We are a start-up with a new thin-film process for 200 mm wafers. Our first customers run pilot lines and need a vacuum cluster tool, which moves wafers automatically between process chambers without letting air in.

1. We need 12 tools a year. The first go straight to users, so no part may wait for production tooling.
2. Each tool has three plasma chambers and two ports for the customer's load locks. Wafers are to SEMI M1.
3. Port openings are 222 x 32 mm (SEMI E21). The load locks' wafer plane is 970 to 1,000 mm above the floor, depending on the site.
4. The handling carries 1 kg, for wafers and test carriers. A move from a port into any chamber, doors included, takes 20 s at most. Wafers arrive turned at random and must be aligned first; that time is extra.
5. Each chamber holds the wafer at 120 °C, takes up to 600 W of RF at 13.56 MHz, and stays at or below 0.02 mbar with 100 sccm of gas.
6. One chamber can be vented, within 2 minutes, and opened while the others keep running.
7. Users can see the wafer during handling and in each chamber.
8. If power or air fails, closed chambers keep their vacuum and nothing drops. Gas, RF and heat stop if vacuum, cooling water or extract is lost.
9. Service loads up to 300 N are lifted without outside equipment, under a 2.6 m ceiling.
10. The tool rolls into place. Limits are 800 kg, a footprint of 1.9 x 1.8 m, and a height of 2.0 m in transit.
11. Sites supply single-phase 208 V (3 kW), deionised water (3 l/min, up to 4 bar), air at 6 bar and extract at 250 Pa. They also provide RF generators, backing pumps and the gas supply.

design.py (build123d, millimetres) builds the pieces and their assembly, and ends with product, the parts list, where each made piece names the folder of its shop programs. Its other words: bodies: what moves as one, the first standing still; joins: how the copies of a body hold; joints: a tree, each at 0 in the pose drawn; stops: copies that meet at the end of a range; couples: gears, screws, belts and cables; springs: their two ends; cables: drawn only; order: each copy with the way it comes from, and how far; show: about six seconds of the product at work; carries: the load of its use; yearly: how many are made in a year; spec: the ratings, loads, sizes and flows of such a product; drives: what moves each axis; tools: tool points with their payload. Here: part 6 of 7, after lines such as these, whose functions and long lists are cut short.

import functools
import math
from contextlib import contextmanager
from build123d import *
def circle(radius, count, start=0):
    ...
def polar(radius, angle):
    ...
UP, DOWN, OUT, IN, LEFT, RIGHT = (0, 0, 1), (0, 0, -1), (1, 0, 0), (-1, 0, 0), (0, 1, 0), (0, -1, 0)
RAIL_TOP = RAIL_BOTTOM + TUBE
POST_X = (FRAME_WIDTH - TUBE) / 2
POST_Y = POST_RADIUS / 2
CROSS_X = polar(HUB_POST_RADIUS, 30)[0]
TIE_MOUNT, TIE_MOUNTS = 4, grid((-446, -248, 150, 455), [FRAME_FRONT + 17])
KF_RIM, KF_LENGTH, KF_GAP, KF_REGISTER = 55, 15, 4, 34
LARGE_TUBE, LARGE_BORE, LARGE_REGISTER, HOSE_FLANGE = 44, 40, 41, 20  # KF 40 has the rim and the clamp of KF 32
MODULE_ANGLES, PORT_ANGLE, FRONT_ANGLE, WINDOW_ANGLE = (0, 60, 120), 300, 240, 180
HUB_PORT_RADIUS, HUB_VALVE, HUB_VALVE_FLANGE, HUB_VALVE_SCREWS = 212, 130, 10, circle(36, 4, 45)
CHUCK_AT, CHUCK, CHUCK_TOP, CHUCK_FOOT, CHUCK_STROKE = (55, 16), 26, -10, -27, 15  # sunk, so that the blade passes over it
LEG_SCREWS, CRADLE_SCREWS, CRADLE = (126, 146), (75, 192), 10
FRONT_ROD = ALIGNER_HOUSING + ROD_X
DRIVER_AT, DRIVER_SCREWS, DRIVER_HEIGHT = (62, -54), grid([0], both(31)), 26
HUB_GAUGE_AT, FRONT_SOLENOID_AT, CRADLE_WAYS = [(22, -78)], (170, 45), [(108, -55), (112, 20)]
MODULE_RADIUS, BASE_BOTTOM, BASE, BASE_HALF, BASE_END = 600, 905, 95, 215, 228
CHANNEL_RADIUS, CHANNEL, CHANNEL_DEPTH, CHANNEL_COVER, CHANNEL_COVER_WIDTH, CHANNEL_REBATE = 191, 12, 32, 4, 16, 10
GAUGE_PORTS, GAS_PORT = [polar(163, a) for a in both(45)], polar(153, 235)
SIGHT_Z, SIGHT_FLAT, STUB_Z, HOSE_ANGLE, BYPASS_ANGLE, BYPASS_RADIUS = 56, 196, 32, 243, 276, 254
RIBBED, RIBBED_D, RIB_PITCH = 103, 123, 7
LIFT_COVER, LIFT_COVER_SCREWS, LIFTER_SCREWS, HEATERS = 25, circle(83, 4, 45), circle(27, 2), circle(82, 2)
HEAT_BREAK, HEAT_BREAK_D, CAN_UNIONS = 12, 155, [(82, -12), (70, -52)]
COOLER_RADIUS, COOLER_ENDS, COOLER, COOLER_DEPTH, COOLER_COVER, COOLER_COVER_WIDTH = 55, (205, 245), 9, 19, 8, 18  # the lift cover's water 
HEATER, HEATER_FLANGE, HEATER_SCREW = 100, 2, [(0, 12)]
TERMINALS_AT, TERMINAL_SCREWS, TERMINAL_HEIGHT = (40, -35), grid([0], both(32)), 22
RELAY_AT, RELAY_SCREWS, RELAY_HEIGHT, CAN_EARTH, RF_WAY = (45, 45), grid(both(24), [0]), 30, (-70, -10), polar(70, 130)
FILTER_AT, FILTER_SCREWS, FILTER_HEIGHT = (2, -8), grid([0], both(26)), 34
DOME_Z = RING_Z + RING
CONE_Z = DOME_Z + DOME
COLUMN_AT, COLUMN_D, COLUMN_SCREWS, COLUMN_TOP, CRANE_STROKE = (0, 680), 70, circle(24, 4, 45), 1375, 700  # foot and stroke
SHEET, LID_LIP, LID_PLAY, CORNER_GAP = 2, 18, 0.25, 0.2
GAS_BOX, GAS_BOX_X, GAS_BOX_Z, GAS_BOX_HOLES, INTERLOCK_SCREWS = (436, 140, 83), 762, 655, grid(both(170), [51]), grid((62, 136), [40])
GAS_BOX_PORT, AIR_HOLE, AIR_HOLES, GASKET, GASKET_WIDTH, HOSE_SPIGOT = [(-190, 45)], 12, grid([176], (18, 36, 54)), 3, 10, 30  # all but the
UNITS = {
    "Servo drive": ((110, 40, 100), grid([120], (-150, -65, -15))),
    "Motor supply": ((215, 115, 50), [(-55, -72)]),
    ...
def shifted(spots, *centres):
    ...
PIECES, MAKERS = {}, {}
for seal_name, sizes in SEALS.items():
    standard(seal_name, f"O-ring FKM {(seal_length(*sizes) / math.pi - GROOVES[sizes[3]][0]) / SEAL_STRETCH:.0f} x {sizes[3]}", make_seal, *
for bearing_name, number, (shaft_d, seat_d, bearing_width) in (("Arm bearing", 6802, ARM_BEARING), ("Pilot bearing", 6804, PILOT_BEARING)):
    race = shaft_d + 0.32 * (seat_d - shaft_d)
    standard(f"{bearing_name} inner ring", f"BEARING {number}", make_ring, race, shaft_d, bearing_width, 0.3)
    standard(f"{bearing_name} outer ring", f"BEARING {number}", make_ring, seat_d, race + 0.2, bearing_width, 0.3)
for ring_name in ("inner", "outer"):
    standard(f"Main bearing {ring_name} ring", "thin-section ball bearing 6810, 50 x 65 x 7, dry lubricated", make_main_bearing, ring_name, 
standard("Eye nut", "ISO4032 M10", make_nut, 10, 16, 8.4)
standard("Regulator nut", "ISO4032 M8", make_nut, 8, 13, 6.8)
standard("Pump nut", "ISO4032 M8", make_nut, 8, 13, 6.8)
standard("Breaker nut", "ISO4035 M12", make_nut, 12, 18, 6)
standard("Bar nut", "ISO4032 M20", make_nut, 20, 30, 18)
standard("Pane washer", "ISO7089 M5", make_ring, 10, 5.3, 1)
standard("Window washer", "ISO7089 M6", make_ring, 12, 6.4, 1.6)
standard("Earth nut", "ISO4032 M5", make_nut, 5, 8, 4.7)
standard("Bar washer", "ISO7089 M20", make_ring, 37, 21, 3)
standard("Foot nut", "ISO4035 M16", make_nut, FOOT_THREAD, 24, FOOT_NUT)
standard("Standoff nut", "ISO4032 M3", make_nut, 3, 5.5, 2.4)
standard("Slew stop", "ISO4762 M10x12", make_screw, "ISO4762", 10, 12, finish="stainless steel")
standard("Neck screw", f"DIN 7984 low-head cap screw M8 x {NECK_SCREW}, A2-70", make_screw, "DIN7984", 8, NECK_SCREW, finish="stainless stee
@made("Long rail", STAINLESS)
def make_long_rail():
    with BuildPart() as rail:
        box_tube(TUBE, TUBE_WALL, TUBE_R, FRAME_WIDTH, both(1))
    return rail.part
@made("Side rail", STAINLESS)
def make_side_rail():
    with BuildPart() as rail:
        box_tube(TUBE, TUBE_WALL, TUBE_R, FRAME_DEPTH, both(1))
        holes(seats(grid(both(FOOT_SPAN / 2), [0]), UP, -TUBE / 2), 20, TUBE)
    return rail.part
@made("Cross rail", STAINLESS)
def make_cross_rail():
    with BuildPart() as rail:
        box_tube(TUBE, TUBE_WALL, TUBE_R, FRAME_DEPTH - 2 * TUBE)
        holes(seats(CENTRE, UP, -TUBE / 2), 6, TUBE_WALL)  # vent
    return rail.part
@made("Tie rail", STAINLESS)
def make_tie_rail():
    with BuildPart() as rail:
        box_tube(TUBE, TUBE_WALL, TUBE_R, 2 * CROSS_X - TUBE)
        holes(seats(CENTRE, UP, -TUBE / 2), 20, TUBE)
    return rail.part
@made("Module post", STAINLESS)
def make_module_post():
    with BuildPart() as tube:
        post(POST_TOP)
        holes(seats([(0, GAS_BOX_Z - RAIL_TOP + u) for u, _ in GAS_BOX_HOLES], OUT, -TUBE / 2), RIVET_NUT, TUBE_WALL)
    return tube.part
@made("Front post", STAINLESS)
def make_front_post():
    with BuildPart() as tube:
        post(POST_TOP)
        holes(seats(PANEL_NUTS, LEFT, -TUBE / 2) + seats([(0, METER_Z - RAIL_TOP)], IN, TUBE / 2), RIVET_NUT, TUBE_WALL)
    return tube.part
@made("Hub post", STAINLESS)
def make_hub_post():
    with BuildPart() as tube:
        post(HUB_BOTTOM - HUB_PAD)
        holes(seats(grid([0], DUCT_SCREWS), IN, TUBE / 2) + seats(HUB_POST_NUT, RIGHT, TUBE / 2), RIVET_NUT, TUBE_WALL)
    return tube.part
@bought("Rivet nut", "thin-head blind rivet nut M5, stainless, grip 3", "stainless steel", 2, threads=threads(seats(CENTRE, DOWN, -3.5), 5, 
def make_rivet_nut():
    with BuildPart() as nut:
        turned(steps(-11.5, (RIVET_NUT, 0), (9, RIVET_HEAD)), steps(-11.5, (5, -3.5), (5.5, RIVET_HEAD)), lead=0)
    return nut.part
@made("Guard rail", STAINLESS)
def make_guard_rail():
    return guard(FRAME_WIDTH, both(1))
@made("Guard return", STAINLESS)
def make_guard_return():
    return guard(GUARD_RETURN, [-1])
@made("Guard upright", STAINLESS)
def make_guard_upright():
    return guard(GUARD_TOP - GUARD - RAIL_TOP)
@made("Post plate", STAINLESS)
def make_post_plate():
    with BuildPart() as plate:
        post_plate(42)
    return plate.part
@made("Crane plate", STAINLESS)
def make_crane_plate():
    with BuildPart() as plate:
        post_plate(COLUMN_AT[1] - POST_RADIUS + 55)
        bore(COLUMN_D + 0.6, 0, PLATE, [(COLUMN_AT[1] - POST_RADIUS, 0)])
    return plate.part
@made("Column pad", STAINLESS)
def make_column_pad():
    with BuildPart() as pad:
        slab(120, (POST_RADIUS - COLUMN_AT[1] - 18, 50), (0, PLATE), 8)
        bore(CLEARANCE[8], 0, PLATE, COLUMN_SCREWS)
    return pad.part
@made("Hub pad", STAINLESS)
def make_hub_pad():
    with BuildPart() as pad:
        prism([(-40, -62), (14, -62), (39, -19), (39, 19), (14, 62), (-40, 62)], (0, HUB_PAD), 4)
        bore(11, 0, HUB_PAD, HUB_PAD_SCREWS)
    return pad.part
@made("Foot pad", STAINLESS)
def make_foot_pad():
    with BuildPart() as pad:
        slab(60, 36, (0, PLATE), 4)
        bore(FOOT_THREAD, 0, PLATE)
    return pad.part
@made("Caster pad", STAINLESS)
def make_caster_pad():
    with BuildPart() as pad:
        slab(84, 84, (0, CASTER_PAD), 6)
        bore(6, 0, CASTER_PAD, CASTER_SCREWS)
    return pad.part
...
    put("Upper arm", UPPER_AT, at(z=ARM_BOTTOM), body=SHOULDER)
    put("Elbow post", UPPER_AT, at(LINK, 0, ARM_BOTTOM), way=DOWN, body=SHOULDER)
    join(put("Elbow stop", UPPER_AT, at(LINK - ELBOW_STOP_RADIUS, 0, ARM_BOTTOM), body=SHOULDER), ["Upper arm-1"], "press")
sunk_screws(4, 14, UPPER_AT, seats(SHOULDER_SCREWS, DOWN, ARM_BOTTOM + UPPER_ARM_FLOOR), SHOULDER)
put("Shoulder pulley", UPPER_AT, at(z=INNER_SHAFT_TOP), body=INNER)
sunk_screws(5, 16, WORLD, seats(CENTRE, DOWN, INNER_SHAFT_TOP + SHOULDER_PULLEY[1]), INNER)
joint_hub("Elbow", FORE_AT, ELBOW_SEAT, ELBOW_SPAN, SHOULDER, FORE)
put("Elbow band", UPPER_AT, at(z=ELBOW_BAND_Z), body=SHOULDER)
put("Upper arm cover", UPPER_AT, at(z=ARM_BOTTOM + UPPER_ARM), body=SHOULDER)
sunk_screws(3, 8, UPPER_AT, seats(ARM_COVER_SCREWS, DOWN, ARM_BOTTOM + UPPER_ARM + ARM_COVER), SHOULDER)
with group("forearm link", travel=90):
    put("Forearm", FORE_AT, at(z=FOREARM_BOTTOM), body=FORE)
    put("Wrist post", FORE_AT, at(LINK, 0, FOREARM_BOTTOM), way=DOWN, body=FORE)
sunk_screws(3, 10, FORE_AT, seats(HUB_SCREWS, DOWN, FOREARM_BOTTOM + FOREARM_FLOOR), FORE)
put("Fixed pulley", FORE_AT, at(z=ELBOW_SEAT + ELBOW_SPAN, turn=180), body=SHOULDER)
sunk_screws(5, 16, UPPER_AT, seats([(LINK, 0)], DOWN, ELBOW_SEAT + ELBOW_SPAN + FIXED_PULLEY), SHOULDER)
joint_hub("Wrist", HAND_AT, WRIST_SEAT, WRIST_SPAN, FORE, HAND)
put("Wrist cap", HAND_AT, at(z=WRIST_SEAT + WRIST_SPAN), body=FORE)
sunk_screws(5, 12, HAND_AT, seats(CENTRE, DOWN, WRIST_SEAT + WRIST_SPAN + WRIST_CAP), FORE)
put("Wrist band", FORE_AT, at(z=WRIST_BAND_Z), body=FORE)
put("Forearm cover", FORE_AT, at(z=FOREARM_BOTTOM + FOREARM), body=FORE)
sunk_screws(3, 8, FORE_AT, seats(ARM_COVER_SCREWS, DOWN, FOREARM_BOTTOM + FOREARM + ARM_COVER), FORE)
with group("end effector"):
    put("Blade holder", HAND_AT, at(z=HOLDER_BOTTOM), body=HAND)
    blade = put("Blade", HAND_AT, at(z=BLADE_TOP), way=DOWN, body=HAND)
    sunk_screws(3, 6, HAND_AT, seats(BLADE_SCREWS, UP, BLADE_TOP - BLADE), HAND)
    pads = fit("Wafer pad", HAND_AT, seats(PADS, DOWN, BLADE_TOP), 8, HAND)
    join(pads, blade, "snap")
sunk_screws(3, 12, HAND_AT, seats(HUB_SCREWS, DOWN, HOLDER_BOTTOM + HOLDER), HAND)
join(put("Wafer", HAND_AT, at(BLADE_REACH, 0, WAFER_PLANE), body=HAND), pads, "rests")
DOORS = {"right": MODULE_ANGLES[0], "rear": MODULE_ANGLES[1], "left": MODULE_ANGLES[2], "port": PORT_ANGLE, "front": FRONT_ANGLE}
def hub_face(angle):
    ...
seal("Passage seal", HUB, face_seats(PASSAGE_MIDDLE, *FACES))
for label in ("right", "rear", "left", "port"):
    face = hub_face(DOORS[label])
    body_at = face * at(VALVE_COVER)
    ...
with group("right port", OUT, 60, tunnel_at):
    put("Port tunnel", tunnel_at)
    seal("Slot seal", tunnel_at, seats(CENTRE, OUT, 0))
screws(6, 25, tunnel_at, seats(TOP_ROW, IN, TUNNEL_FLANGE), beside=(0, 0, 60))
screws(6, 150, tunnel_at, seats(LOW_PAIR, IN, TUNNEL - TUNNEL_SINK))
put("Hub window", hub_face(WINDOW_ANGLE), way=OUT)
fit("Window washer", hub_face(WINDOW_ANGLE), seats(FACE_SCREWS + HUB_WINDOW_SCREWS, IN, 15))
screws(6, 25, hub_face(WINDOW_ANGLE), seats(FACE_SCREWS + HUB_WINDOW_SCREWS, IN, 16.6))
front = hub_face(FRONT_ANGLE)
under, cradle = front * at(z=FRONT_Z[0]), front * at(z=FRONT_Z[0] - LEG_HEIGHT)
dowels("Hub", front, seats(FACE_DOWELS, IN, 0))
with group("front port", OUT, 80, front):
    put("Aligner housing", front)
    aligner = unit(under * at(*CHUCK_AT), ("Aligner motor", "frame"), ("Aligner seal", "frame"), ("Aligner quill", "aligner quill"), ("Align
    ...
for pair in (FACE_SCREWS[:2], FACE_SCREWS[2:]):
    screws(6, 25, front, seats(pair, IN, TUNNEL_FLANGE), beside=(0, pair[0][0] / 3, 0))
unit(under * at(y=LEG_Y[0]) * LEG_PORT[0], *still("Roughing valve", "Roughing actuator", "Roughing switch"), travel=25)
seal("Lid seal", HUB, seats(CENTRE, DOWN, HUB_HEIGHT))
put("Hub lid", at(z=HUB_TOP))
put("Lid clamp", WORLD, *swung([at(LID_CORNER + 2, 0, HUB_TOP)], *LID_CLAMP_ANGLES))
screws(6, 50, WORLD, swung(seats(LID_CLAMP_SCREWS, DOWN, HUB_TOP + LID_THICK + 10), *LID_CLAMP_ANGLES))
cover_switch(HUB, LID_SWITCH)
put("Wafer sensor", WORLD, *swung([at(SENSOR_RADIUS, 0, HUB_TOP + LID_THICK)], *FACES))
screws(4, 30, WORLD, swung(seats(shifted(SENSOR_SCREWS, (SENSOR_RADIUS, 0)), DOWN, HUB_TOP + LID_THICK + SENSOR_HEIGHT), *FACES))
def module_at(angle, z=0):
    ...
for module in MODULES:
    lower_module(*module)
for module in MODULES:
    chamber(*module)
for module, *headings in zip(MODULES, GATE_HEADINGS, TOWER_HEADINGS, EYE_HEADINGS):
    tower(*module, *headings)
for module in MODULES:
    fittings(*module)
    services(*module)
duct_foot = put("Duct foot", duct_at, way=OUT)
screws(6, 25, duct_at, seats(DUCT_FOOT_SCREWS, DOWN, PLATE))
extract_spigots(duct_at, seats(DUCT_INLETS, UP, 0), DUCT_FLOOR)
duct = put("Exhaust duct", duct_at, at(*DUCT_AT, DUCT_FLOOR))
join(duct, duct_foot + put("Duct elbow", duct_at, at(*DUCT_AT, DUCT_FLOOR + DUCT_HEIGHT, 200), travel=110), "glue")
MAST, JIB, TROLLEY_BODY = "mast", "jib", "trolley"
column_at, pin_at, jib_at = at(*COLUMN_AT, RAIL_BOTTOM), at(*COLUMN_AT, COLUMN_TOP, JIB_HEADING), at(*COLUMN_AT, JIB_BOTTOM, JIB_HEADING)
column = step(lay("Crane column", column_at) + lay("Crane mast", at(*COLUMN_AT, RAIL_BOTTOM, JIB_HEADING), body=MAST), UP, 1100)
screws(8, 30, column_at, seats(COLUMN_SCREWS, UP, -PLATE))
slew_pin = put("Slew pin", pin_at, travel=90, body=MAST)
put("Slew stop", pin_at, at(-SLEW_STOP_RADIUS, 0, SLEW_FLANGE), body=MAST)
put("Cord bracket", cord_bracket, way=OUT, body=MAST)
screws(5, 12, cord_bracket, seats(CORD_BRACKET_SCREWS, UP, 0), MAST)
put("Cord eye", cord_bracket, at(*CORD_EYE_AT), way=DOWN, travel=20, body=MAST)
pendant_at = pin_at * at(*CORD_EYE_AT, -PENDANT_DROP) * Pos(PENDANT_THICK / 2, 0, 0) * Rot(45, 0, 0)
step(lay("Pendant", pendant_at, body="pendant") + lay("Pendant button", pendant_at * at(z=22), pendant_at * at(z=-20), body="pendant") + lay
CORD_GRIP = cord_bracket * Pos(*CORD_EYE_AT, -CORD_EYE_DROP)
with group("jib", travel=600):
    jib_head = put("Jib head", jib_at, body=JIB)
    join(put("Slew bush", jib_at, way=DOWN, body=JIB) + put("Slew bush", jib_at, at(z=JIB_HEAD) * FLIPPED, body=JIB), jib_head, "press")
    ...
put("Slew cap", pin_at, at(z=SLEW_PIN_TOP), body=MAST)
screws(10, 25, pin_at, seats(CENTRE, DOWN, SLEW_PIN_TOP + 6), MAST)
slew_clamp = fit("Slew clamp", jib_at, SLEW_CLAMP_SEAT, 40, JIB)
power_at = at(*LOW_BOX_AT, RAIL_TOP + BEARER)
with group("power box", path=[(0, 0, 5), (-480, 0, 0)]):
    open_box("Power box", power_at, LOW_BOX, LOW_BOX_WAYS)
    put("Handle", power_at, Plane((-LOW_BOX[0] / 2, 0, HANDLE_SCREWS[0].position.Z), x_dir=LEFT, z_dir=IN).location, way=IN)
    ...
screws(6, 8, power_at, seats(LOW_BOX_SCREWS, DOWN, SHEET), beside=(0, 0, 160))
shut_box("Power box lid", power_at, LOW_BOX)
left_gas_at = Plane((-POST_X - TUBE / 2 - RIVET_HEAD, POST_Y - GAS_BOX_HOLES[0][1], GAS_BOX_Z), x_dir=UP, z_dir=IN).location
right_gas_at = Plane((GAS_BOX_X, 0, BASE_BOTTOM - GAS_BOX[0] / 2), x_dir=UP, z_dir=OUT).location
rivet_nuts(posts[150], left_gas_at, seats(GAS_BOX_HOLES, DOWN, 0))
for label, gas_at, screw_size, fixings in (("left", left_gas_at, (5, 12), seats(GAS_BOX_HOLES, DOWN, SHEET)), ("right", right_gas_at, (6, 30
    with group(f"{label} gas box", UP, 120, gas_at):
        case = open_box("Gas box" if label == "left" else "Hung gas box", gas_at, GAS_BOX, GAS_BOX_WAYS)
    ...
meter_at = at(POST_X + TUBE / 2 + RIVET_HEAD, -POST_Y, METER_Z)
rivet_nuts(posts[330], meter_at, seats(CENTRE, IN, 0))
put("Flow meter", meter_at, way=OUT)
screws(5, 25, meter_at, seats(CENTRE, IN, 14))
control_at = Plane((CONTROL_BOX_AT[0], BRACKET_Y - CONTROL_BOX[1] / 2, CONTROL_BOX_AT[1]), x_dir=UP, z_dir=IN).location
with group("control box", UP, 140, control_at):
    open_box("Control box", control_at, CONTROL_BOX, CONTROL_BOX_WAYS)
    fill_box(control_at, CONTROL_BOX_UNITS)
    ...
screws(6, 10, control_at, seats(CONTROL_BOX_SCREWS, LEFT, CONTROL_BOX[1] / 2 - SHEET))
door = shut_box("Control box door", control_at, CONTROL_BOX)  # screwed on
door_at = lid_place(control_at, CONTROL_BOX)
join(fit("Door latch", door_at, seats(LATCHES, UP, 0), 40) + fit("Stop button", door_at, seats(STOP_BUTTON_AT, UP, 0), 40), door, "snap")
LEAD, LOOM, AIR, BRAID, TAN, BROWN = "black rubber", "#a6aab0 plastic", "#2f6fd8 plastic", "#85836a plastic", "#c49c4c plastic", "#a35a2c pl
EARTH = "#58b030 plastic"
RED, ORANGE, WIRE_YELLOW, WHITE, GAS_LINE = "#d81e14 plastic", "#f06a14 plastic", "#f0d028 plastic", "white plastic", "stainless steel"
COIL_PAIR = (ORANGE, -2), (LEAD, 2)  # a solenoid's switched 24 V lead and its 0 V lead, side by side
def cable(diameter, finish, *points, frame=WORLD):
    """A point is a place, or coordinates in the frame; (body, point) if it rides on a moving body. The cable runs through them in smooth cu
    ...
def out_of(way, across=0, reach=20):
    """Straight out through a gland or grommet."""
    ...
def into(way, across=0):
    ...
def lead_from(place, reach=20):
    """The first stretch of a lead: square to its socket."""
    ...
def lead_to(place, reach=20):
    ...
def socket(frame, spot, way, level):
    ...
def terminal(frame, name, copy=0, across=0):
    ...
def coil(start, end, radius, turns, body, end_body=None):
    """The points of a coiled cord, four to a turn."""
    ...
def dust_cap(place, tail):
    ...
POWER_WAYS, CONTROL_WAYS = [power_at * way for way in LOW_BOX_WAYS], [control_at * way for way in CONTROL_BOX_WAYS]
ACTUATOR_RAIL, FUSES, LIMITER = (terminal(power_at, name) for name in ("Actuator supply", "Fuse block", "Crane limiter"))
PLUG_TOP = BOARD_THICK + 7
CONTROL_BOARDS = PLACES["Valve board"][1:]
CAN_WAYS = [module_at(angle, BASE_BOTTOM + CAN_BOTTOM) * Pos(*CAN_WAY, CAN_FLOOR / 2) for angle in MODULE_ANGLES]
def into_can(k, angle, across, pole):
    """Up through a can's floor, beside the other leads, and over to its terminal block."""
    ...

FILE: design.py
for angle, rf_lug in zip(MODULE_ANGLES, PLACES["RF lug"]):  # inside the can
    base = module_at(angle, BASE_BOTTOM)
    floor = base * at(z=CAN_BOTTOM + CAN_FLOOR)
    poles, relay, chokes, lug = floor * at(*TERMINALS_AT, TERMINAL_HEIGHT), floor * at(*RELAY_AT, RELAY_HEIGHT), floor * at(*FILTER_AT, FILTER_HEIGHT), floor * at(*CAN_EARTH, 3)
    cable(4, WHITE, *lead_from(poles * Pos(9, 22, 0), 14), (47, 8, -180), *lead_to(relay * Pos(0, -14, 0), 10), frame=base)
    cable(4, WHITE, *lead_from(relay * Pos(-10, 14, 0), 10), (22, 35, -180), *lead_to(chokes * Pos(8, 15, 0), 10), frame=base)
    for x, y in HEATERS:
        cable(4, WHITE, *lead_from(chokes * Pos(x / 8, 0, 0), 10), (x / 2, 4, -178), (0.8 * x, 10, -150), (x, y, LIFTER_TOP - 40), (x, y, LIFTER_TOP - HEATER_FLANGE), frame=base)
    cable(3, LOOM, chokes, (0, 0, LIFTER_TOP - 108), frame=base)
    cable(3, WIRE_YELLOW, *lead_from(chokes * Pos(8, -15, 0), 10), (22, -23, -188), *lead_to(poles * Pos(-9, 13, 0), 20), frame=base)  # the heaters' cut-outs
    cable(3, WIRE_YELLOW, *lead_from(base * at(z=CAN_BOTTOM) * FLOOR_SWITCH * SWITCH_PLUG, 12), (10, 62, -196), (26, 12, -194), *lead_to(poles * Pos(-9, 22, 0), 12), frame=base)
    for port, union, radius in zip(COOLER_ENDS, CAN_UNIONS, (94, 80)):  # PFA water tubes, with slack to lower the floor and unplug them
        sweep_round = [(*polar(radius, turn), z) for turn, z in ((port + 25, -135), (port / 2 + 180, -158))]
        cable(8, WHITE, *lead_from(socket(base, polar(COOLER_RADIUS, port), UP, LIFTER_TOP + CHANNEL_REBATE - COOLER_COVER - 20), 15), *sweep_round,
              *lead_to(socket(base, union, UP, CAN_BOTTOM) * UNION_ENDS[0], 15), frame=base)
    cable(3, EARTH, *lead_from(poles * Pos(-9, -8, 0), 10), (10, -48, -200), (-22, -35, -222), lug * Pos(34, 0, 0), lug * Pos(20, 0, 0), frame=base)
    cable(4, WHITE, (*RF_WAY, CAN_BOTTOM), (*RF_WAY, -190), rf_lug * Pos(-36, 0, 24), rf_lug * Pos(-29, 0, 5), rf_lug * Pos(-20, 0, 3), frame=base)
RF_LEADS = [(550, 230, 470), (545, 425, 335), (540, 635, 235)], [(135, 548, 480), (132, 580, 380), (150, 635, 235)], [(-415, 400, 485), (-435, 465, 420), (-400, 635, 235)]
for angle, way in zip(MODULE_ANGLES, RF_LEADS):  # from each match to its generator
    cable(10, LEAD, *lead_from(socket(module_at(angle, BASE_BOTTOM), (-60, CAN_BOTTOM - 150), RIGHT, 110)), *way)

# ---- One lead serves what stands on the back of each module's base, and the switch at its can; the lid's switch has a lead of its own to the safety relay
for k, angle in enumerate(MODULE_ANGLES):
    base, valve = module_at(angle, BASE_BOTTOM), PLACES["Foreline valve"][k]
    side = math.copysign(1, (base.inverse() * valve).position.Y)
    fork = base * Pos(256, side * 90, -12)
    cable(7, LEAD, fork, (215, side * 95, -60), tap := base * Pos(150, side * 90, -110), (118, side * 70, -240), (70, 25 * side, -335), (0, -45, -335), *into_can(k, 30, 12, 20), frame=base)
    cable(4, LEAD, *lead_from(socket(valve, (BYPASS_RADIUS, 0), UP, -38) if side > 0 else socket(valve, (BYPASS_RADIUS, 0), DOWN, 52), 8), (280, side * 106, 20), fork, frame=base)
    for seat, height, finish in zip(SERVICE_SEATS, (48, 58, NITROGEN_PLUG.position.Z), (WIRE_YELLOW, LOOM, LEAD)):
        y = seat.position.Y
        cable(3, finish, *lead_from(base * seat * Pos(0, 0, height), 5), (BASE_END + height + 18, y, 34), (BASE_END + height, y, 16), (260, y + side * 20, 10), fork, frame=base)
    cable(3, WIRE_YELLOW, *lead_from(base * CAN_SWITCH * SWITCH_PLUG, 12), tap)
cable(4, LEAD, *lead_from(HUB * LID_SWITCH * SWITCH_PLUG, 4), (122, 244, 1050), (35, 312, 1034), (5, 365, 980), (-10, 375, 800), (-90, 370, 430), (-270, 320, 265), *into(POWER_WAYS[4] * Pos(0, -6.5, 0)),
      (-305, 165, 268), (-305, 105, 285), *lead_to(terminal(power_at, "Safety relay", 0, 14)))

# ---- Nitrogen comes from the frame's rear, and parts to the three vent valves
NITROGEN, NITROGEN_INLETS = Pos(120, 640, 420), [valve * NITROGEN_INLET for valve in PLACES["Nitrogen valve"]]
cable(6, GAS_LINE, (120, 640, 235), NITROGEN)
for angle, inlet, approach in zip(MODULE_ANGLES, NITROGEN_INLETS, ([(-150, 480, -380), (130, 190, -290)], [(150, 150, -330)], [(55, -385, -410), (130, -190, -390), (170, 30, -300)])):
    cable(6, GAS_LINE, NITROGEN, *approach, (225, 115, -130), (250, 124, 10), *lead_to(inlet, 6), frame=module_at(angle, BASE_BOTTOM))

# ---- The control box: its loom to the power box, and the wiring inside
CONTROLLER, MANIFOLD = terminal(control_at, "Controller"), terminal(control_at, "Valve manifold")
cable(12, LEAD, *lead_from(FUSES * Pos(-34, 0, 14)), (-460, 85, 272), *out_of(POWER_WAYS[3], -3.6), (-465, 315, 275), (-580, 365, 380), (-620, 335, 460), (-640, 275, 615), *into(CONTROL_WAYS[4]), control_at * Pos(-145, 60, GLAND_Z))
cable(4, LEAD, *lead_from(CONTROLLER), (-725, 255, 1050), *lead_to(MANIFOLD))
cable(4, WIRE_YELLOW, *lead_from(terminal(control_at, "Controller", 0, -25)), (-700, 195, 990), door_at * Pos(*STOP_BUTTON_AT[0], SHEET + 24))
cable(4, AIR, *lead_from(socket(control_at, REGULATOR_AT[0], DOWN, 12), 8), (125, -34, 32), (125, -55, 32), frame=control_at)  # regulator to dump valve
cable(4, AIR, (105, -55, 32), (105, 25, 32), frame=control_at)  # dump valve to manifold
for finish, lane in COIL_PAIR:
    cable(3, finish, (-145, 60, GLAND_Z), (-152 + lane, 25, 58), (-110, 8 + lane, 60), (-20, -18 + lane, 58), (90, -45 + lane, 68), *lead_to(terminal(control_at, "Dump valve", 0, lane), 22), frame=control_at)
cable(4, LEAD, *lead_from(terminal(control_at, "Controller", 0, -35)), (-720, 190, 930), (-710, 115, 860), *lead_to(CONTROL_BOARDS[0] * Pos(-44, 11, PLUG_TOP), 14))
for board, after in zip(CONTROL_BOARDS, CONTROL_BOARDS[1:]):
    cable(4, LEAD, *lead_from(board * Pos(-44, -8, PLUG_TOP), 10), board * Pos(-44, -38, 40), *lead_to(after * Pos(-44, 11, PLUG_TOP), 10))

# ---- Each module's loom rises behind it and parts there
CENTRES = [polar(MODULE_RADIUS, angle) for angle in MODULE_ANGLES]
BEHIND = [at(*centre, 0, 85) for centre in CENTRES]
FORKS = [behind * Pos(150, 0, 1290) for behind in BEHIND]
LOOM_STARTS = [[*lead_from(board * Pos(u, 28, PLUG_TOP), 18), control_at * Pos(-135, y, GLAND_Z + 4), *out_of(way, reach=12)] for board, way, u, y in zip(CONTROL_BOARDS, CONTROL_WAYS, (-18, 0, 18), (-100, -65, -30))]
cable(9, LEAD, *LOOM_STARTS[0], (-695, 100, 735), (-645, 235, 585), (-600, 355, 440), (-480, 400, 380), (0, 420, 420), (480, 370, 525), (610, 280, 805), (615, 245, 1100), FORKS[0])
cable(9, LEAD, *LOOM_STARTS[1], (-680, 150, 725), (-635, 250, 590), (-590, 360, 450), (-465, 440, 370), (-85, 480, 420), (175, 700, 605), (180, 830, 905), (230, 755, 1175), FORKS[1])
cable(9, LEAD, *LOOM_STARTS[2], (-665, 185, 715), (-630, 270, 590), (-585, 400, 445), (-475, 520, 480), (-285, 745, 685), (-215, 845, 920), (-255, 755, 1185), FORKS[2])
for behind, fork, housing in zip(BEHIND, FORKS, PLACES["Ribbed housing"]):
    cable(7, LEAD, fork, (155, -28, 1415), (200, -30, 1620), *[housing * PUMP_LEAD[0] * Pos(0, 0, z) for z in (45, 15, 0, 40 - RIBBED_D / 2)], frame=behind)
GATES, THROTTLES = PLACES["Gate valve"], PLACES["Throttle ring"]
for gate_at, fork in zip(GATES[1:], FORKS[1:]):
    cable(4, LEAD, *lead_from(gate_at * Pos(GATE_BONNET + 82, 85, -4) * FLIPPED, 10), (175, 135, -20), (15, 130, -5), (-90, 75, -20), fork, frame=gate_at)
    cable(3, LOOM, *lead_from(socket(gate_at, (-48, 36), IN, GATE_BONNET + 42), 8), (255, -70, 25), (105, -150, 5), (-65, -95, -20), fork, frame=gate_at)
cable(4, LEAD, *lead_from(GATES[0] * Pos(GATE_BONNET + 82, 85, -4) * FLIPPED, 10), (400, -105, 1290), (490, -130, 1265), (620, -105, 1250), (705, 25, 1285), FORKS[0])
cable(3, LOOM, *lead_from(socket(GATES[0], (-48, 36), IN, GATE_BONNET + 42), 8), (350, 70, 1345), (495, 140, 1300), FORKS[0])
for gate_at in GATES:  # a copper tube feeds the far end of each gate's cylinder
    cable(5, "copper", (GATE_BONNET + 96, 80, 68), (GATE_BONNET + 115, 70, 76), (GATE_BONNET + 235, 48, 76), (GATE_BONNET + 258, 45, 70), (GATE_BONNET + 261, 45, 58), frame=gate_at)
for k, angle in enumerate(MODULE_ANGLES):
    cable(4, LEAD, *lead_from(module_at(angle, DOME_Z + STUB_Z) * Rot(0, 0, BYPASS_ANGLE) * Pos(BYPASS_RADIUS, 0, -38) * FLIPPED), (45, -250, 1005), (90, -235, 890), (55, -175, 655), (-30, -90, 595), *into_can(k, 210, 12, -11), frame=module_at(angle))
cable(3, LEAD, *lead_from(PLACES["Purge coil"][0] * Pos(0, -92, 25) * Rot(90, 0, 0), 10), (405, 500, 1400), (405, 590, 1325), FORKS[1])

# ---- Throttle and gauge leads
THROTTLE_PLUGS = [socket(throttle, (46, 31), OUT, THROTTLE_FACE - 46) for throttle in THROTTLES]
cable(7, LEAD, *lead_from(THROTTLE_PLUGS[2], 12), (-320, 185, 1240), (-340, 235, 1125), (-390, 240, 1030), (-440, 195, 950), (-425, 160, 880), (-390, 130, 840), (-385, 100, 745), (-520, 105, 685), (-680, 235, 695), CONTROL_WAYS[5] * Pos(-3, 0, 50), *into(CONTROL_WAYS[5], -3), control_at * Pos(-145, 92, GLAND_Z))
cable(32, LEAD, (-468, 196, 950), (-436, 194, 950))  # the connector in that lead
cable(7, LEAD, *lead_from(THROTTLE_PLUGS[0], 12), (280, 5, 1280), (365, -120, 1285), (455, -195, 1255), (505, -275, 1180), (515, -310, 1120), (475, -300, 1030), (430, -250, 955), (395, -195, 845), (375, -130, 720), (475, -100, 625), *into_can(0, 90, 12, 13))

cable(7, LEAD, *lead_from(THROTTLE_PLUGS[1], 12), (20, 280, 1185), (5, 390, 1095), (10, 445, 1015), (60, 470, 845), (150, 440, 645), (260, 380, 625), (295, 435, 600), *into_can(1, 90, 12, 13))
GAUGE_PLUGS = [gauge * Pos(4, 0, GAUGE_STEM + 130) for gauge in PLACES["Manometer"]]
cable(3, WHITE, *lead_from(GAUGE_PLUGS[0], 10), (660, -115, 1555), (610, -145, 1475), (590, -125, 1310), (690, -30, 1275), (695, 80, 1285), FORKS[0])
cable(3, LOOM, *lead_from(GAUGE_PLUGS[1], 8), (-465, 600, 1510), (-455, 620, 1415), (-385, 625, 1310), FORKS[2])
cable(3, LOOM, *lead_from(PLACES["Short manometer"][0] * Pos(0, 0, 62), 12), FORKS[1])

# ---- Gas: a supply line comes from the frame's rear to each box, whose flow controllers feed the domes through shut-off valves
GAS_INLETS = [(-175, -12, 26), (-155, -25, 20), (-137.5, -25, 20)], [(-175, -12, 26), (-150, -52, 18), (-90, -56, 18), (-20, -56, 18), (12, -27, 20), (32.5, -25, 20)]
GAS_TOPS = [module_at(angle, CONE_Z) * Pos(*GAS_PORT, 62) for angle in MODULE_ANGLES]
LEFT_GAS, RIGHT_GAS = (frame * GAS_BOX_WAYS[0] for frame in (left_gas_at, right_gas_at))
GAS_OUTLETS = [(-110, 20, 25), (-135, 18, 28), (-170, 8, 40)], [(60, 20, 25), (20, 30, 25), (-50, 50, 25), (-115, 48, 28), (-170, 16, 44)]
cable(6, GAS_LINE, *[right_gas_at * Pos(*spot) for spot in GAS_OUTLETS[0]], *out_of(RIGHT_GAS, 4), (780, 50, 385), (650, 235, 600), (560, 255, 995), (500, 185, 1260), (450, 80, 1312), (450, -70, 1312), (500, -120, 1310), *lead_to(GAS_TOPS[0], 10))
cable(6, GAS_LINE, *[left_gas_at * Pos(*spot) for spot in GAS_OUTLETS[0]], *out_of(LEFT_GAS, 4), (-535, 310, 345), (-440, 325, 335), (-280, 365, 430), (-180, 435, 480), (-75, 480, 800), (-35, 480, 1240), (-130, 505, 1330), *lead_to(GAS_TOPS[2], 10))
cable(6, GAS_LINE, *[left_gas_at * Pos(*spot) for spot in GAS_OUTLETS[1]], *out_of(LEFT_GAS, -4), (-520, 325, 330), (-5, 370, 380), (375, 320, 605), (415, 265, 1005), (415, 295, 1280), (375, 370, 1320), *lead_to(GAS_TOPS[1], 10))
cable(6, GAS_LINE, *GAS_OUTLETS[1][:-1], GAS_OUTLETS[0][-1], frame=right_gas_at)
cable(6, GAS_LINE, (-420, 635, 230), (-500, 420, 270), (-545, 265, 365), *into(LEFT_GAS * Pos(0, 6, 0)), *[left_gas_at * Pos(*spot) for spot in GAS_INLETS[0]])
cable(6, GAS_LINE, (580, 635, 230), (660, 295, 280), (765, 20, 385), *into(RIGHT_GAS * Pos(0, 6, 0)), *[right_gas_at * Pos(*spot) for spot in GAS_INLETS[0]])
for frame in (left_gas_at, right_gas_at):
    cable(6, GAS_LINE, *GAS_INLETS[1], frame=frame)
    for x in (spot[0] for spot in UNITS["Gas valve"][1]):
        cable(6, GAS_LINE, (x + 52.5, -25, 20), (x + 70, -18, 20), (x + 72, 8, 20), (x + 48, 20, 20), (x + 25, 20, 20), frame=frame)
    cable(4, LEAD, *lead_from(frame * INTERLOCK_WAY[0] * FLIPPED, 12), (122, 42, 42), (122, -6, 40), frame=frame)
    for finish, lane in COIL_PAIR:
        cable(3, finish, *lead_from(frame * INTERLOCK_WAY[0] * FLIPPED * Pos(lane, 0, 0), 12), (99, 35, 40 + lane), frame=frame)
        cable(3, finish, (60, 20, 42 + lane), (-60, 20, 42 + lane), frame=frame)
    cable(4, LEAD, frame * Pos(32.5, -25, 40), frame * Pos(0, -25, 34), frame * Pos(-32.5, -25, 40))
INTERLOCKS = [socket(frame, (135, 40), RIGHT, GAS_BOX[1] / 2 + 30) for frame in (left_gas_at, right_gas_at)]
cable(6, LEAD, *lead_from(socket(right_gas_at, (GAS_BOX[1] / 2 + 15, 40), OUT, 50)), (875, -80, 735), (900, -115, 800), (855, -125, 865), (785, -115, 895), (720, -115, 855), (680, -105, 685), (625, -85, 625), *into_can(0, 270, 12, -17))
cable(4, LEAD, *lead_from(INTERLOCKS[0], 12), (-600, 385, 765), (-665, 310, 725), CONTROL_WAYS[5] * Pos(5, 0, 45), *into(CONTROL_WAYS[5], 5), control_at * Pos(-145, 100, GLAND_Z))
cable(4, LEAD, *lead_from(socket(meter_at, (26, 30), RIGHT, 22), 15), (550, -195, 765), (575, -120, 600), *into_can(0, 315, 12, -23))

# ---- Each foreline hangs behind its tower, passes its valve and the bypass's tee, and ends at the frame's rear, where the backing pumps are coupled
FORELINE, HOSE_ENDS = "#a7a392 stainless steel", [flange * Pos(0, 0, HOSE_FLANGE) for flange in PLACES["Small hose flange"]]
BYPASS_ENDS, ELBOWS, VALVE_INLETS, TEE_OUTLETS, TEE_BRANCHES = HOSE_ENDS[:3], HOSE_ENDS[3:6], HOSE_ENDS[6::3], HOSE_ENDS[7::3], HOSE_ENDS[8::3]
FORELINE_WAYS = (  # above and below the valve
    ([(575, 165, 1400), (700, 190, 1270), (835, 185, 1180)], [(830, 230, 600), (660, 400, 420), (590, 480, 240)]),
    ([(308, 700, 1400), (295, 820, 1220)], [(270, 810, 620), (215, 690, 420), (200, 660, 240)]),
    ([(-395, 640, 1420), (-305, 800, 1220)], [(-265, 810, 620), (-205, 690, 420), (-190, 660, 235)]))
for elbow, inlet, outlet, (upper, lower) in zip(ELBOWS, VALVE_INLETS, TEE_OUTLETS, FORELINE_WAYS):
    cable(24, FORELINE, *lead_from(elbow, 50), *upper, *lead_to(inlet, 40))
    cable(24, FORELINE, *lead_from(outlet, 40), *lower)
ROUND_DOME, BESIDE_DOME = [*[(*polar(232, turn), -10) for turn in (325, 355, 385)], (215, 215, -45), (250, 300, -120), (275, 325, -205)], [(190, -255, -50), (275, -338, -205)]
for angle, start, branch, way in zip(MODULE_ANGLES, BYPASS_ENDS, TEE_BRANCHES, (ROUND_DOME, ROUND_DOME, BESIDE_DOME)):  # each bypass line runs down to its tee
    cable(16, FORELINE, *lead_from(start, 15), *way, *lead_to(branch, 25), frame=module_at(angle, DOME_Z + STUB_Z))

# ---- An extract hose runs from the bottom of each gas box to the duct's foot
SPIGOTS = [spigot * Pos(0, 0, HOSE_SPIGOT) for spigot in PLACES["Extract spigot"]]
cable(30, LEAD, *lead_from(SPIGOTS[2], 30), (-560, 500, 530), (-480, 720, 720), *lead_to(SPIGOTS[1], 110))
cable(30, LEAD, *lead_from(SPIGOTS[3], 30), (755, 265, 410), (600, 380, 300), (400, 480, 200), (CROSS_X, 500, RAIL_TOP + 16), (-130, 500, RAIL_TOP + 26), (-340, 580, 340), (-420, 775, 650), *lead_to(SPIGOTS[0], 110))

# ---- Cooling water, 3 l/min at 20 C, runs through the wall ring and the lift cover of the left, rear and right module in turn, then through the flow switch to the frame's rear; 2.7 kW warm it by 13 K.
# It is deionised, so that the tubes in the cans insulate the pedestals. Its supply is uncoupled and capped, as the machine is shipped.
COOLER_NIPPLES, NIPPLES = ([nipple * Pos(0, 0, 20) for nipple in nipples] for nipples in (PLACES["Hose nipple"][1:7], PLACES["Hose nipple"][7:]))
UNIONS = [union * UNION_ENDS[1] for union in PLACES["Water union"]]
cable(12, BRAID, *lead_from(NIPPLES[5], 12), (-260, 300, 1160), (-350, 245, 1175), (-450, 205, 1145), (-545, 165, 1070), HOSE_END := Pos(-610, 150, 965))
dust_cap(HOSE_END, (-0.5, 0, -1))
DOME_ELBOW = [PLACES["Water elbow"][0] * end for end in WATER_ELBOW_ENDS]
cable(12, BRAID, *lead_from(NIPPLES[4], 12), (-380, 290, 1165), (-470, 305, 1190), (-565, 345, 1180), (-598, 420, 1155), (-590, 510, 1140), *lead_to(DOME_ELBOW[0], 12))
cable(12, BRAID, *lead_from(DOME_ELBOW[1], 12), (-505, 645, 1120), (-545, 680, 1040), (-550, 682, 900), (-460, 630, 600), (-375, 605, 520), *lead_to(UNIONS[4], 40))
cable(12, BRAID, *lead_from(UNIONS[5], 40), (-265, 560, 420), (-150, 500, 310), (20, 480, 380), (70, 480, 615), (45, 515, 1010), (60, 540, 1215), (55, 465, 1255), (95, 380, 1200), *lead_to(NIPPLES[3], 12))
cable(12, BRAID, *lead_from(NIPPLES[2], 12), (45, 430, 1180), (15, 490, 1155), (25, 495, 1000), (40, 500, 640), (205, 625, 480), (300, 585, 490), *lead_to(UNIONS[2], 40))
cable(12, BRAID, *lead_from(UNIONS[3], 40), (380, 490, 430), (385, 300, 370), (435, 215, 560), (440, 215, 800), (425, 225, 1080), (390, 140, 1215), (370, 40, 1185), *lead_to(NIPPLES[1], 12))
cable(12, BRAID, *lead_from(NIPPLES[0], 12), (420, 155, 1220), (475, 260, 1125), (428, 208, 795), (470, 190, 570), (630, 140, 500), (680, 30, 525), *lead_to(UNIONS[0], 40))
cable(12, BRAID, *lead_from(UNIONS[1], 40), (640, -95, 490), (550, -205, 510), (540, -275, 680), *lead_to(meter_at * METER_PORTS[0]))
cable(12, BRAID, *lead_from(meter_at * METER_PORTS[1]), (560, -265, 660), (550, -170, 420), (545, 100, 260), (560, 400, 215), (500, 650, 215))
cable(11, BROWN, socket(control_at, (REGULATOR_AT[0][0], -34), RIGHT, REGULATOR_AT[0][1] + 24), (-535, 250, 1075), (-525, 230, 970), (-555, 155, 860), (-585, 145, 775), (-590, 125, 620), (-485, 190, 465), (-430, 400, 330), (-380, 645, 230))  # shop air

# ---- Under the hub: a ring of air and a ring of leads feed the door valves
AIR_RING, LEAD_RING, RING_RADIUS, RING_ANGLES = 730, 800, 172, range(180, -121, -30)
for finish, diameter, height, across, source in ((AIR, 8, AIR_RING, 5, MANIFOLD), (LEAD, 8, LEAD_RING, -5, CONTROLLER)):
    cable(diameter, finish, *lead_from(source, 16), control_at * Pos(-60, 4 + across, 66), *out_of(CONTROL_WAYS[3], across), CONTROL_WAYS[3] * Pos(across, 0, 45), (-655, 165, 695), (-480, 60, 685), (-260, -25, height - 20),
          *[(*polar(RING_RADIUS, angle), height) for angle in RING_ANGLES])
for label in ("right", "rear", "left", "port"):
    face = hub_face(DOORS[label])
    tee = Rot(0, 0, DOORS[label] - 30)
    cable(5, AIR, *lead_from(socket(face * at(z=CYLINDER_TOP), (-56, -104), OUT, -14)), tee * Pos(RING_RADIUS, 0, AIR_RING))
    cable(5, AIR, *lead_from(socket(face * at(z=CYLINDER_TOP), (-56, -150), OUT, -14)), (-100, -70, -265), tee * Pos(RING_RADIUS, 0, AIR_RING), frame=face)
    cable(4, LEAD, *lead_from(socket(face * at(z=CYLINDER_TOP), (20, -56), DOWN, -56), 10), (0, -65, -150), tee * Pos(RING_RADIUS, 0, LEAD_RING), frame=face)
for angle, way in zip(MODULE_ANGLES, CAN_WAYS):  # one tube raises a module's pins, and one lowers them
    for turn, lane, port in ((150, 0, 90), (180, 6, 30)):
        inlet = BASE_BOTTOM + LIFTER_TOP - port
        cable(4, AIR, Pos(*polar(RING_RADIUS, angle - 30), AIR_RING), (-365, -70 - lane, 635), (-185, -45 - lane, 555), (-55, -55 - lane, 585), *out_of(way * Rot(0, 0, turn), 12), (-30, -50 - lane, inlet - 35), (0, -22, inlet), frame=module_at(angle))
FRONT_VALVE = cradle * FRONT_SOLENOID
for z in (-104, -150):
    cable(5, AIR, *lead_from(socket(FRONT_VALVE, (-56, z), OUT, -14), 10), (40, 30, -45), Pos(*polar(RING_RADIUS, FRONT_ANGLE), AIR_RING), frame=cradle)
for lane, port in ((-6, 30), (0, 55), (6, 80)):  # to raise, lower and unseal the front door
    x, y = CRADLE_WAYS[1]
    cable(4, AIR, (149, 45 + lane, -24), (128, 42 + lane, -24), (x - lane, y + 3, -14), (x - lane, y + 3, 4), (x - lane + 4, y, port - 10), (FRONT_ROD - 22, y, port), frame=cradle)

# ---- Wafer sensors on the lid
TAILS = [socket(sensor, (0, 12), IN, 24) for sensor in PLACES["Wafer sensor"]]
for tail, after, finish in zip(TAILS, TAILS[1:], (AIR, LEAD, LEAD, WHITE, LEAD)):
    cable(3, finish, *lead_from(tail, 12), Rot(0, 0, 30) * tail * Pos(0, -6, 25), *lead_to(after, 12))
cable(6, AIR, *lead_from(TAILS[3], 12), (-295, 40, 1035), (-312, 70, 990), (-315, 105, 870), (-315, 80, 755), (-235, 35, 750), (*polar(RING_RADIUS, WINDOW_ANGLE), LEAD_RING))

# ---- The front port's wiring
PORT_BOARD = PLACES["Valve board"][0]
cable(4, LOOM, Pos(*polar(RING_RADIUS, FRONT_ANGLE), LEAD_RING), (-20, -105, -140), (30, -160, -80), (50, -150, 55), (70, -55, 110), *lead_to(PORT_BOARD * Pos(-44, 11, PLUG_TOP), 10), frame=front)
PORT_LOOM, COIL_PLUG = [(105, 65, 70), (100, 135, 55), (95, 168, -20), (95, 150, -130), (95, 186, -205), (105, 175, -245), (125, 100, -290), (125, 10, -288)], socket(FRONT_VALVE, (20, -56), DOWN, -56)
for finish, output, lane in ((RED, 0, -4.2), (ORANGE, 18, 0)):  # the door's two coils
    cable(4, finish, *lead_from(PORT_BOARD * Pos(output, 28, PLUG_TOP), 8), *[(x + lane, y, z) for x, y, z in PORT_LOOM + [(145, -50, -265)]], *lead_to(COIL_PLUG * Pos(lane, 0, 0), 14), frame=front)
for finish, sensor, lane, reed in ((WIRE_YELLOW, 0, 4.2, (-28, -70)), (RED, 18, 8.4, (-20, -45))):  # its reed switches
    way = PORT_LOOM + [(106, -50, -250), (106, -55, -221), (106, -52, -190)]
    cable(4, finish, *lead_from(PORT_BOARD * Pos(sensor, -29, PLUG_TOP), 8), *[(x + lane, y, z) for x, y, z in way], under * Pos(FRONT_ROD - 22, *reed), frame=front)
DRIVER_TOP = cradle * at(*DRIVER_AT, DRIVER_HEIGHT)  # its supply, the aligner's motors and the edge sensor
cable(5, LEAD, *lead_from(DRIVER_TOP * Pos(-18, 0, 0), 10), (15, -45, 55), Pos(*polar(RING_RADIUS, FRONT_ANGLE), LEAD_RING), frame=cradle)
cable(6, LEAD, *lead_from(DRIVER_TOP * Pos(-5, 5, 0), 12), *lead_to(socket(under, (CHUCK_AT[0], -60), LEFT, CHUCK_AT[1] - 28.5), 12))
cable(4, RED, *lead_from(DRIVER_TOP * Pos(18, -12, 0), 10), (102, -66, 52), *lead_to(socket(under, EDGE_SENSOR_AT[0], UP, -36), 10), frame=cradle)
cable(4, LOOM, *lead_from(socket(under, HUB_GAUGE_AT[0], UP, -58), 10), (0, -68, 38), Pos(*polar(RING_RADIUS, FRONT_ANGLE), LEAD_RING), frame=cradle)  # the hub's gauge
cable(3, ORANGE, *lead_from(PORT_BOARD * Pos(-18, 28, PLUG_TOP), 8), (55, -50, 110), (70, -155, 50), (80, -205, -40), PLACES["Roughing switch"][0] * Pos(0, 32, 121), frame=front)
for finish, drop in ((RED, 0), (ORANGE, 8), (WIRE_YELLOW, 16)):
    cable(3, finish, (170, -110, -CRADLE), (175, -100, -30 - drop), (185, -75, -40 - drop), (190, -50, -30 - drop), (190, -42, -CRADLE), frame=cradle)

# ---- The hub's KF 40 pumping hose with its valve's air and lead, its small roughing hose, and its vent tube
cable(48, LEAD, *lead_from(hub_port * at(z=HUB_VALVE + KF_GAP + HOSE_FLANGE), 200), (150, 240, 370), (140, 425, 255), (60, 635, 230))
cable(5, AIR, *lead_from(hub_port * HUB_VALVE_AIR, 12), Pos(*polar(RING_RADIUS, 30), AIR_RING))
cable(4, LEAD, *lead_from(hub_port * HUB_VALVE_PLUG, 12), Pos(*polar(RING_RADIUS, 30), LEAD_RING))
cable(16, LEAD, *lead_from(socket(PLACES["Roughing valve"][0], (0, 50), LEFT, -21), 30), (-330, -195, 660), (-330, 0, 500), (-320, 300, 390), (-320, 645, 230))
cable(6, WHITE, *lead_from(cradle * VENT_OUTLET[0] * Pos(0, 0, 20)), (25, 140, -175), (-5, 100, -150), *lead_to(socket(PLACES["Vent elbow"][0], (0, 16), OUT, -24)), frame=front)

# ---- The load locks' looms and hoses, uncoupled, capped and tied to the risers
DUCT_FACE = -158
cable(20, LOOM, (200, DUCT_FACE, 415), (230, -205, 415), (340, -275, 410), (435, -335, 470), (465, -375, 610), (500, -370, 775), (520, -420, 895), (545, -435, 1000))
cable(18, LOOM, (200, DUCT_FACE, 365), (230, -200, 360), (330, -295, 365), (420, -365, 440), (465, -390, 525), (490, -395, 590))
cable(20, LOOM, (-200, DUCT_FACE, 620), (-225, -200, 610), (-310, -275, 555), (-410, -325, 505), (-485, -350, 510), (-545, -360, 550))
cable(20, LOOM, (-200, DUCT_FACE, 400), (-225, -200, 390), (-305, -275, 350), (-410, -325, 360), (-480, -345, 410), (-490, -355, 575), (-500, -340, 800), (-530, -345, 875), (-560, -340, 920))
cable(11, TAN, (-195, -137, 600), (-175, -160, 490), (-230, -220, 420), (-325, -285, 380), (-440, -375, 415), (-525, -385, 495), (-585, -370, 575), (-590, -355, 710))
cable(11, LOOM, (-200, DUCT_FACE, 700), (-225, -200, 705), (-360, -245, 695), (-435, -295, 635), (-485, -335, 585))
cable(9, LOOM, (200, -137, 420), (35, -300, 485), (-60, -355, 510), (-30, -365, 565), (25, -320, 530), (-15, -320, 450), (-55, -350, 390))
cable(8, LEAD, (200, -137, 400), (115, -190, 530), (70, -200, 620), (*polar(RING_RADIUS, 270), AIR_RING))
for start, end, tail in (((-545, 150, 420), (-555, 120, 340), (0, -0.4, -1)), ((-525, 200, 420), (-535, 180, 360), (0.3, -0.3, -1)), ((-500, -395, 395), (-505, -410, 430), (0.2, -1, 0.3)),
                         ((45, -180, 405), (60, -230, 370), (0.4, -0.5, -0.7)), ((450, -365, 485), (430, -385, 530), (0, -1, 0.5)), ((490, -395, 590), (510, -420, 560), (0.5, -1, -0.3))):
    cable(8, LEAD, start, end)
    dust_cap(Pos(*end), tail)
cable(9, LEAD, (-200, DUCT_FACE, 660), (-235, -185, 640), FILTER := Pos(-290, -185, 620))
cable(38, "#3f6a28 plastic", FILTER, Pos(-340, -195, 615))
cable(9, LEAD, Pos(-340, -195, 615), (-415, -220, 565), (-455, -240, 515), (-450, -260, 415), (-400, -195, 400))
for z, post_x, riser in ((800, -POST_X, (-583, -410)), (765, POST_X, (556, -390)), (655, POST_X, (559, -390))):
    side = math.copysign(1, post_x)
    ring = [(post_x - side * 30, -POST_Y + 30), (post_x - side * 30, -POST_Y - 30), (riser[0] - side * 12, riser[1] - 20), (riser[0] + side * 22, riser[1] - 6), (post_x + side * 32, -POST_Y + 30)]
    cable(4, WHITE, *[(x, y, z) for x, y in ring + ring[:1]])
RISER_TIE = [(*spot, 457) for spot in shifted(circle(19, 8)[3:], (511, -455)) + shifted(circle(19, 8, -45)[:5], (565, -390))]  # round both right risers
cable(4, WHITE, *RISER_TIE, RISER_TIE[0])

# ---- Leak sensing lead along the front rail
TIED = [(x, y, RAIL_TOP + TIE_MOUNT + 2) for x, y in TIE_MOUNTS]
cable(4, RED, (-474, *TIED[0][1:]), TIED[0], (-275, *TIED[1][1:]), TIED[1], (-238, -340, RAIL_TOP + 6), (-222, -200, RAIL_TOP + 11), (-200, DUCT_FACE, 200))
cable(4, RED, (480, *TIED[3][1:]), TIED[3], (175, *TIED[2][1:]), TIED[2], (200, -350, RAIL_TOP + 6), (232, -260, RAIL_TOP + 6), (236, -190, RAIL_TOP + 6), (200, DUCT_FACE, 200))

# ---- The crane's coiled cords stretch with the mast; inside it they meet the pendant's cord
cable(7, LEAD, *lead_from(LIMITER), (-438, 130, 255), *out_of(POWER_WAYS[3], 6), (-385, 325, 245), (-165, 630, 200), *lead_to(socket(at(*COLUMN_AT), (0, 200), OUT, -COLUMN_D / 2)))
CORD_RADIUS, CORD_LOWER_TURNS, CORD_UPPER_TURNS = 14, 24, 12
for level, foot, waist, top, entry in ((260, (118, 714, 340), (90, 682, 930), (70, 660, 1340), 20), (300, (148, 749, 340), (105, 735, 930), (75, 725, 1340), -20)):
    cable(8, LEAD, *lead_from(socket(at(*COLUMN_AT), (0, level), IN, COLUMN_D / 2)), *coil(foot, waist, CORD_RADIUS, CORD_LOWER_TURNS, "frame")[:-1],
          *coil(waist, top, CORD_RADIUS, CORD_UPPER_TURNS, "frame", MAST), (MAST, pin_at * Pos(entry, 20, -15)))

# ---- The pendant's long coiled cord is parked round the mast and over the jib's head
cable(9, LEAD, (MAST, (COLUMN_AT[0] + 5, COLUMN_AT[1] - 28, 1185)), (MAST, (COLUMN_AT[0] + 22, COLUMN_AT[1] - 42, 1190)), *coil((*COLUMN_AT, 1200), (*COLUMN_AT, 1360), 40, 9, MAST), (MAST, (-5, 735, 1366)), (MAST, (-62, 690, 1375)), *coil((-80, 610, 1400), (-72, 600, 1580), 22, 6, JIB), (JIB, (-40, 650, 1610)),
      *coil((5, 640, 1600), (-20, 550, 1596), 20, 4, JIB), *coil((-62, 545, 1540), (-58, 545, 1425), 22, 4, JIB), (MAST, (-45, 560, 1365)), *coil((-54, 598, 1350), (-44, 598, 1240), 24, 6, MAST),
      (MAST, (-70, 555, 1280)), (MAST, (-30, 555, 1345)), (MAST, CORD_GRIP * Pos(40, -10, 0)), (MAST, CORD_GRIP * Pos(15, 0, 0)), (MAST, CORD_GRIP))
HITCH = [(-24, 32, 29), (-42, 27, 20), (-42, -27, 2), (-18, -31, 1), (6, -27, 1), (6, 27, 2), (-8, 32, 35), (-18, 29, 66), (-18, 13, 89), (-18, 0, 85), (-18, 0, 75)]  # round the pendant's waist, then into its gland
cable(9, LEAD, (MAST, CORD_GRIP), (MAST, CORD_GRIP * Pos(-12, 0, -6)), *[("pendant", pendant_at * Pos(*spot)) for spot in HITCH])

def copies(name):
    piece = MAKERS[name]()
    return [place * piece for place in PLACES[name]]


if __name__ == "__main__":
    assembly = Compound(children=[
        *copies("Long rail"),  # Long rail
        *copies("Side rail"),  # Side rail
        *copies("Cross rail"),  # Cross rail
        *copies("Tie rail"),  # Tie rail
        *copies("Foot pad"),  # Foot pad
        *copies("Caster pad"),  # Caster pad
        *copies("Column pad"),  # Column pad
        *copies("Box bearer"),  # Box bearer
        *copies("Pipe stand"),  # Pipe stand
        *copies("Module post"),  # Module post
        *copies("Post plate"),  # Post plate
        *copies("Crane plate"),  # Crane plate
        *copies("Front post"),  # Front post
        *copies("Hub post"),  # Hub post
        *copies("Hub pad"),  # Hub pad
        *copies("Guard upright"),  # Guard upright
        *copies("Guard rail"),  # Guard rail
        *copies("Guard return"),  # Guard return
        *copies("Box bracket"),  # Box bracket
        *copies("Levelling foot"),  # Levelling foot
        *copies("Foot rubber"),  # Foot rubber
        *copies("Foot nut"),  # Foot nut
        *copies("Caster plate"),  # Caster plate
        *copies("Caster fork"),  # Caster fork
        *copies("Caster wheel"),  # Caster wheel
        *copies("Cap screw M6x10"),  # Cap screw M6x10
        *copies("Tie mount"),  # Tie mount
        *copies("Rivet nut"),  # Rivet nut
        *copies("Cable duct"),  # Cable duct
        *copies("Button screw M5x12"),  # Button screw M5x12
        *copies("Lower left pipe"),  # Lower left pipe
        *copies("Weld flange"),  # Weld flange
        *copies("Centring ring"),  # Centring ring
        *copies("Lower right pipe"),  # Lower right pipe
        *copies("Clamp jaw"),  # Clamp jaw
        *copies("Clamp latch"),  # Clamp latch
        *copies("Upper left pipe"),  # Upper left pipe
        *copies("Upper right pipe"),  # Upper right pipe
        *copies("Pipe clip"),  # Pipe clip
        *copies("Cap screw M6x40"),  # Cap screw M6x40
        *copies("Motor housing"),  # Motor housing
        *copies("Hermetic socket"),  # Hermetic socket
        *copies("Signal socket"),  # Signal socket
        *copies("Encoder head"),  # Encoder head
        *copies("Cap screw M4x14"),  # Cap screw M4x14
        *copies("Main bearing inner ring"),  # Main bearing inner ring
        *copies("Main bearing outer ring"),  # Main bearing outer ring
        *copies("Stator"),  # Stator
        *copies("Outer shaft"),  # Outer shaft
        *copies("Rotor"),  # Rotor
        *copies("Encoder disc"),  # Encoder disc
        *copies("Cap screw M3x6"),  # Cap screw M3x6
        *copies("Stage seal"),  # Stage seal
        *copies("Preload spring"),  # Preload spring
        *copies("Carriage"),  # Carriage
        *copies("Stage plate"),  # Stage plate
        *copies("Cap screw M5x110"),  # Cap screw M5x110
        *copies("Inner shaft"),  # Inner shaft
        *copies("Stage cap"),  # Stage cap
        *copies("Pilot bearing inner ring"),  # Pilot bearing inner ring
        *copies("Pilot bearing outer ring"),  # Pilot bearing outer ring
        *copies("Guide bushing"),  # Guide bushing
        *copies("Ball screw"),  # Ball screw
        *copies("Ball nut"),  # Ball nut
        *copies("Cap screw M4x16"),  # Cap screw M4x16
        *copies("Bellows seal"),  # Bellows seal
        *copies("Bellows flange"),  # Bellows flange
        *copies("Bellows"),  # Bellows
        *copies("Bellows top flange"),  # Bellows top flange
        *copies("Cap screw M5x16"),  # Cap screw M5x16
        *copies("Stop collar"),  # Stop collar
        *copies("Guide shaft"),  # Guide shaft
        *copies("Set screw M5x8"),  # Set screw M5x8
        *copies("Lower bushing"),  # Lower bushing
        *copies("Drive flange"),  # Drive flange
        *copies("Drive seal"),  # Drive seal
        *copies("Cap screw M5x20"),  # Cap screw M5x20
        *copies("Cap screw M8x20"),  # Cap screw M8x20
        *copies("Foot plate"),  # Foot plate
        *copies("Cap screw M8x25"),  # Cap screw M8x25
        *copies("Drive grommet"),  # Drive grommet
        *copies("Support housing"),  # Support housing
        *copies("Support sleeve"),  # Support sleeve
        *copies("Coupling"),  # Coupling
        *copies("Motor mount"),  # Motor mount
        *copies("Lift motor"),  # Lift motor
        *copies("Lift motor shaft"),  # Lift motor shaft
        *copies("Cap screw M4x12"),  # Cap screw M4x12
        *copies("Hub"),  # Hub
        *copies("Cap screw M6x30"),  # Cap screw M6x30
        *copies("Drive cover"),  # Drive cover
        *copies("Button screw M4x10"),  # Button screw M4x10
        *copies("Hub valve"),  # Hub valve
        *copies("Pump port seal"),  # Pump port seal
        *copies("Cap screw M6x20"),  # Cap screw M6x20
        *copies("Large centring ring"),  # Large centring ring
        *copies("Large hose flange"),  # Large hose flange
        *copies("Upper arm"),  # Upper arm
        *copies("Elbow post"),  # Elbow post
        *copies("Elbow stop"),  # Elbow stop
        *copies("Countersunk screw M4x14"),  # Countersunk screw M4x14
        *copies("Shoulder pulley"),  # Shoulder pulley
        *copies("Countersunk screw M5x16"),  # Countersunk screw M5x16
        *copies("Elbow pulley"),  # Elbow pulley
        *copies("Arm bearing inner ring"),  # Arm bearing inner ring
        *copies("Arm bearing outer ring"),  # Arm bearing outer ring
        *copies("Elbow spacer"),  # Elbow spacer
        *copies("Elbow band"),  # Elbow band
        *copies("Upper arm cover"),  # Upper arm cover
        *copies("Countersunk screw M3x8"),  # Countersunk screw M3x8
        *copies("Forearm"),  # Forearm
        *copies("Wrist post"),  # Wrist post
        *copies("Countersunk screw M3x10"),  # Countersunk screw M3x10
        *copies("Fixed pulley"),  # Fixed pulley
        *copies("Wrist pulley"),  # Wrist pulley
        *copies("Wrist spacer"),  # Wrist spacer
        *copies("Wrist cap"),  # Wrist cap
        *copies("Countersunk screw M5x12"),  # Countersunk screw M5x12
        *copies("Wrist band"),  # Wrist band
        *copies("Forearm cover"),  # Forearm cover
        *copies("Blade holder"),  # Blade holder
        *copies("Blade"),  # Blade
        *copies("Countersunk screw M3x6"),  # Countersunk screw M3x6
        *copies("Wafer pad"),  # Wafer pad
        *copies("Countersunk screw M3x12"),  # Countersunk screw M3x12
        *copies("Wafer"),  # Wafer
        *copies("Passage seal"),  # Passage seal
        *copies("Round pin 6x24"),  # Round pin 6x24
        *copies("Diamond pin 6x24"),  # Diamond pin 6x24
        *copies("Valve body"),  # Valve body
        *copies("Door"),  # Door
        *copies("Slot seal"),  # Slot seal
        *copies("Seal cylinder"),  # Seal cylinder
        *copies("Seal ram"),  # Seal ram
        *copies("Cap screw M4x8"),  # Cap screw M4x8
        *copies("Door room seal"),  # Door room seal
        *copies("Valve cover"),  # Valve cover
        *copies("Bonnet"),  # Bonnet
        *copies("Stem seal"),  # Stem seal
        *copies("Door way seal"),  # Door way seal
        *copies("Door cylinder"),  # Door cylinder
        *copies("Door rod"),  # Door rod
        *copies("Rod tip seal"),  # Rod tip seal
        *copies("Cap screw M6x35"),  # Cap screw M6x35
        *copies("Door solenoid"),  # Door solenoid
        *copies("Cap screw M4x40"),  # Cap screw M4x40
        *copies("Cap screw M6x60"),  # Cap screw M6x60
        *copies("Round pin 6x16"),  # Round pin 6x16
        *copies("Diamond pin 6x16"),  # Diamond pin 6x16
        *copies("Port tunnel"),  # Port tunnel
        *copies("Cap screw M6x25"),  # Cap screw M6x25
        *copies("Cap screw M6x150"),  # Cap screw M6x150
        *copies("Hub window"),  # Hub window
        *copies("Window washer"),  # Window washer
        *copies("Aligner housing"),  # Aligner housing
        *copies("Aligner motor"),  # Aligner motor
        *copies("Aligner seal"),  # Aligner seal
        *copies("Aligner quill"),  # Aligner quill
        *copies("Aligner spindle"),  # Aligner spindle
        *copies("Edge sensor"),  # Edge sensor
        *copies("Hub gauge"),  # Hub gauge
        *copies("Aligner chuck"),  # Aligner chuck
        *copies("Chuck ring"),  # Chuck ring
        *copies("Front valve body"),  # Front valve body
        *copies("Cap screw M6x50"),  # Cap screw M6x50
        *copies("Cradle leg"),  # Cradle leg
        *copies("Vent elbow"),  # Vent elbow
        *copies("Front cylinder"),  # Front cylinder
        *copies("Front rod"),  # Front rod
        *copies("Cap screw M6x16"),  # Cap screw M6x16
        *copies("Cradle plate"),  # Cradle plate
        *copies("Motor rest"),  # Motor rest
        *copies("Vent block"),  # Vent block
        *copies("Vent valve"),  # Vent valve
        *copies("Vent knob"),  # Vent knob
        *copies("Hose nipple"),  # Hose nipple
        *copies("Stepper driver"),  # Stepper driver
        *copies("Port pin"),  # Port pin
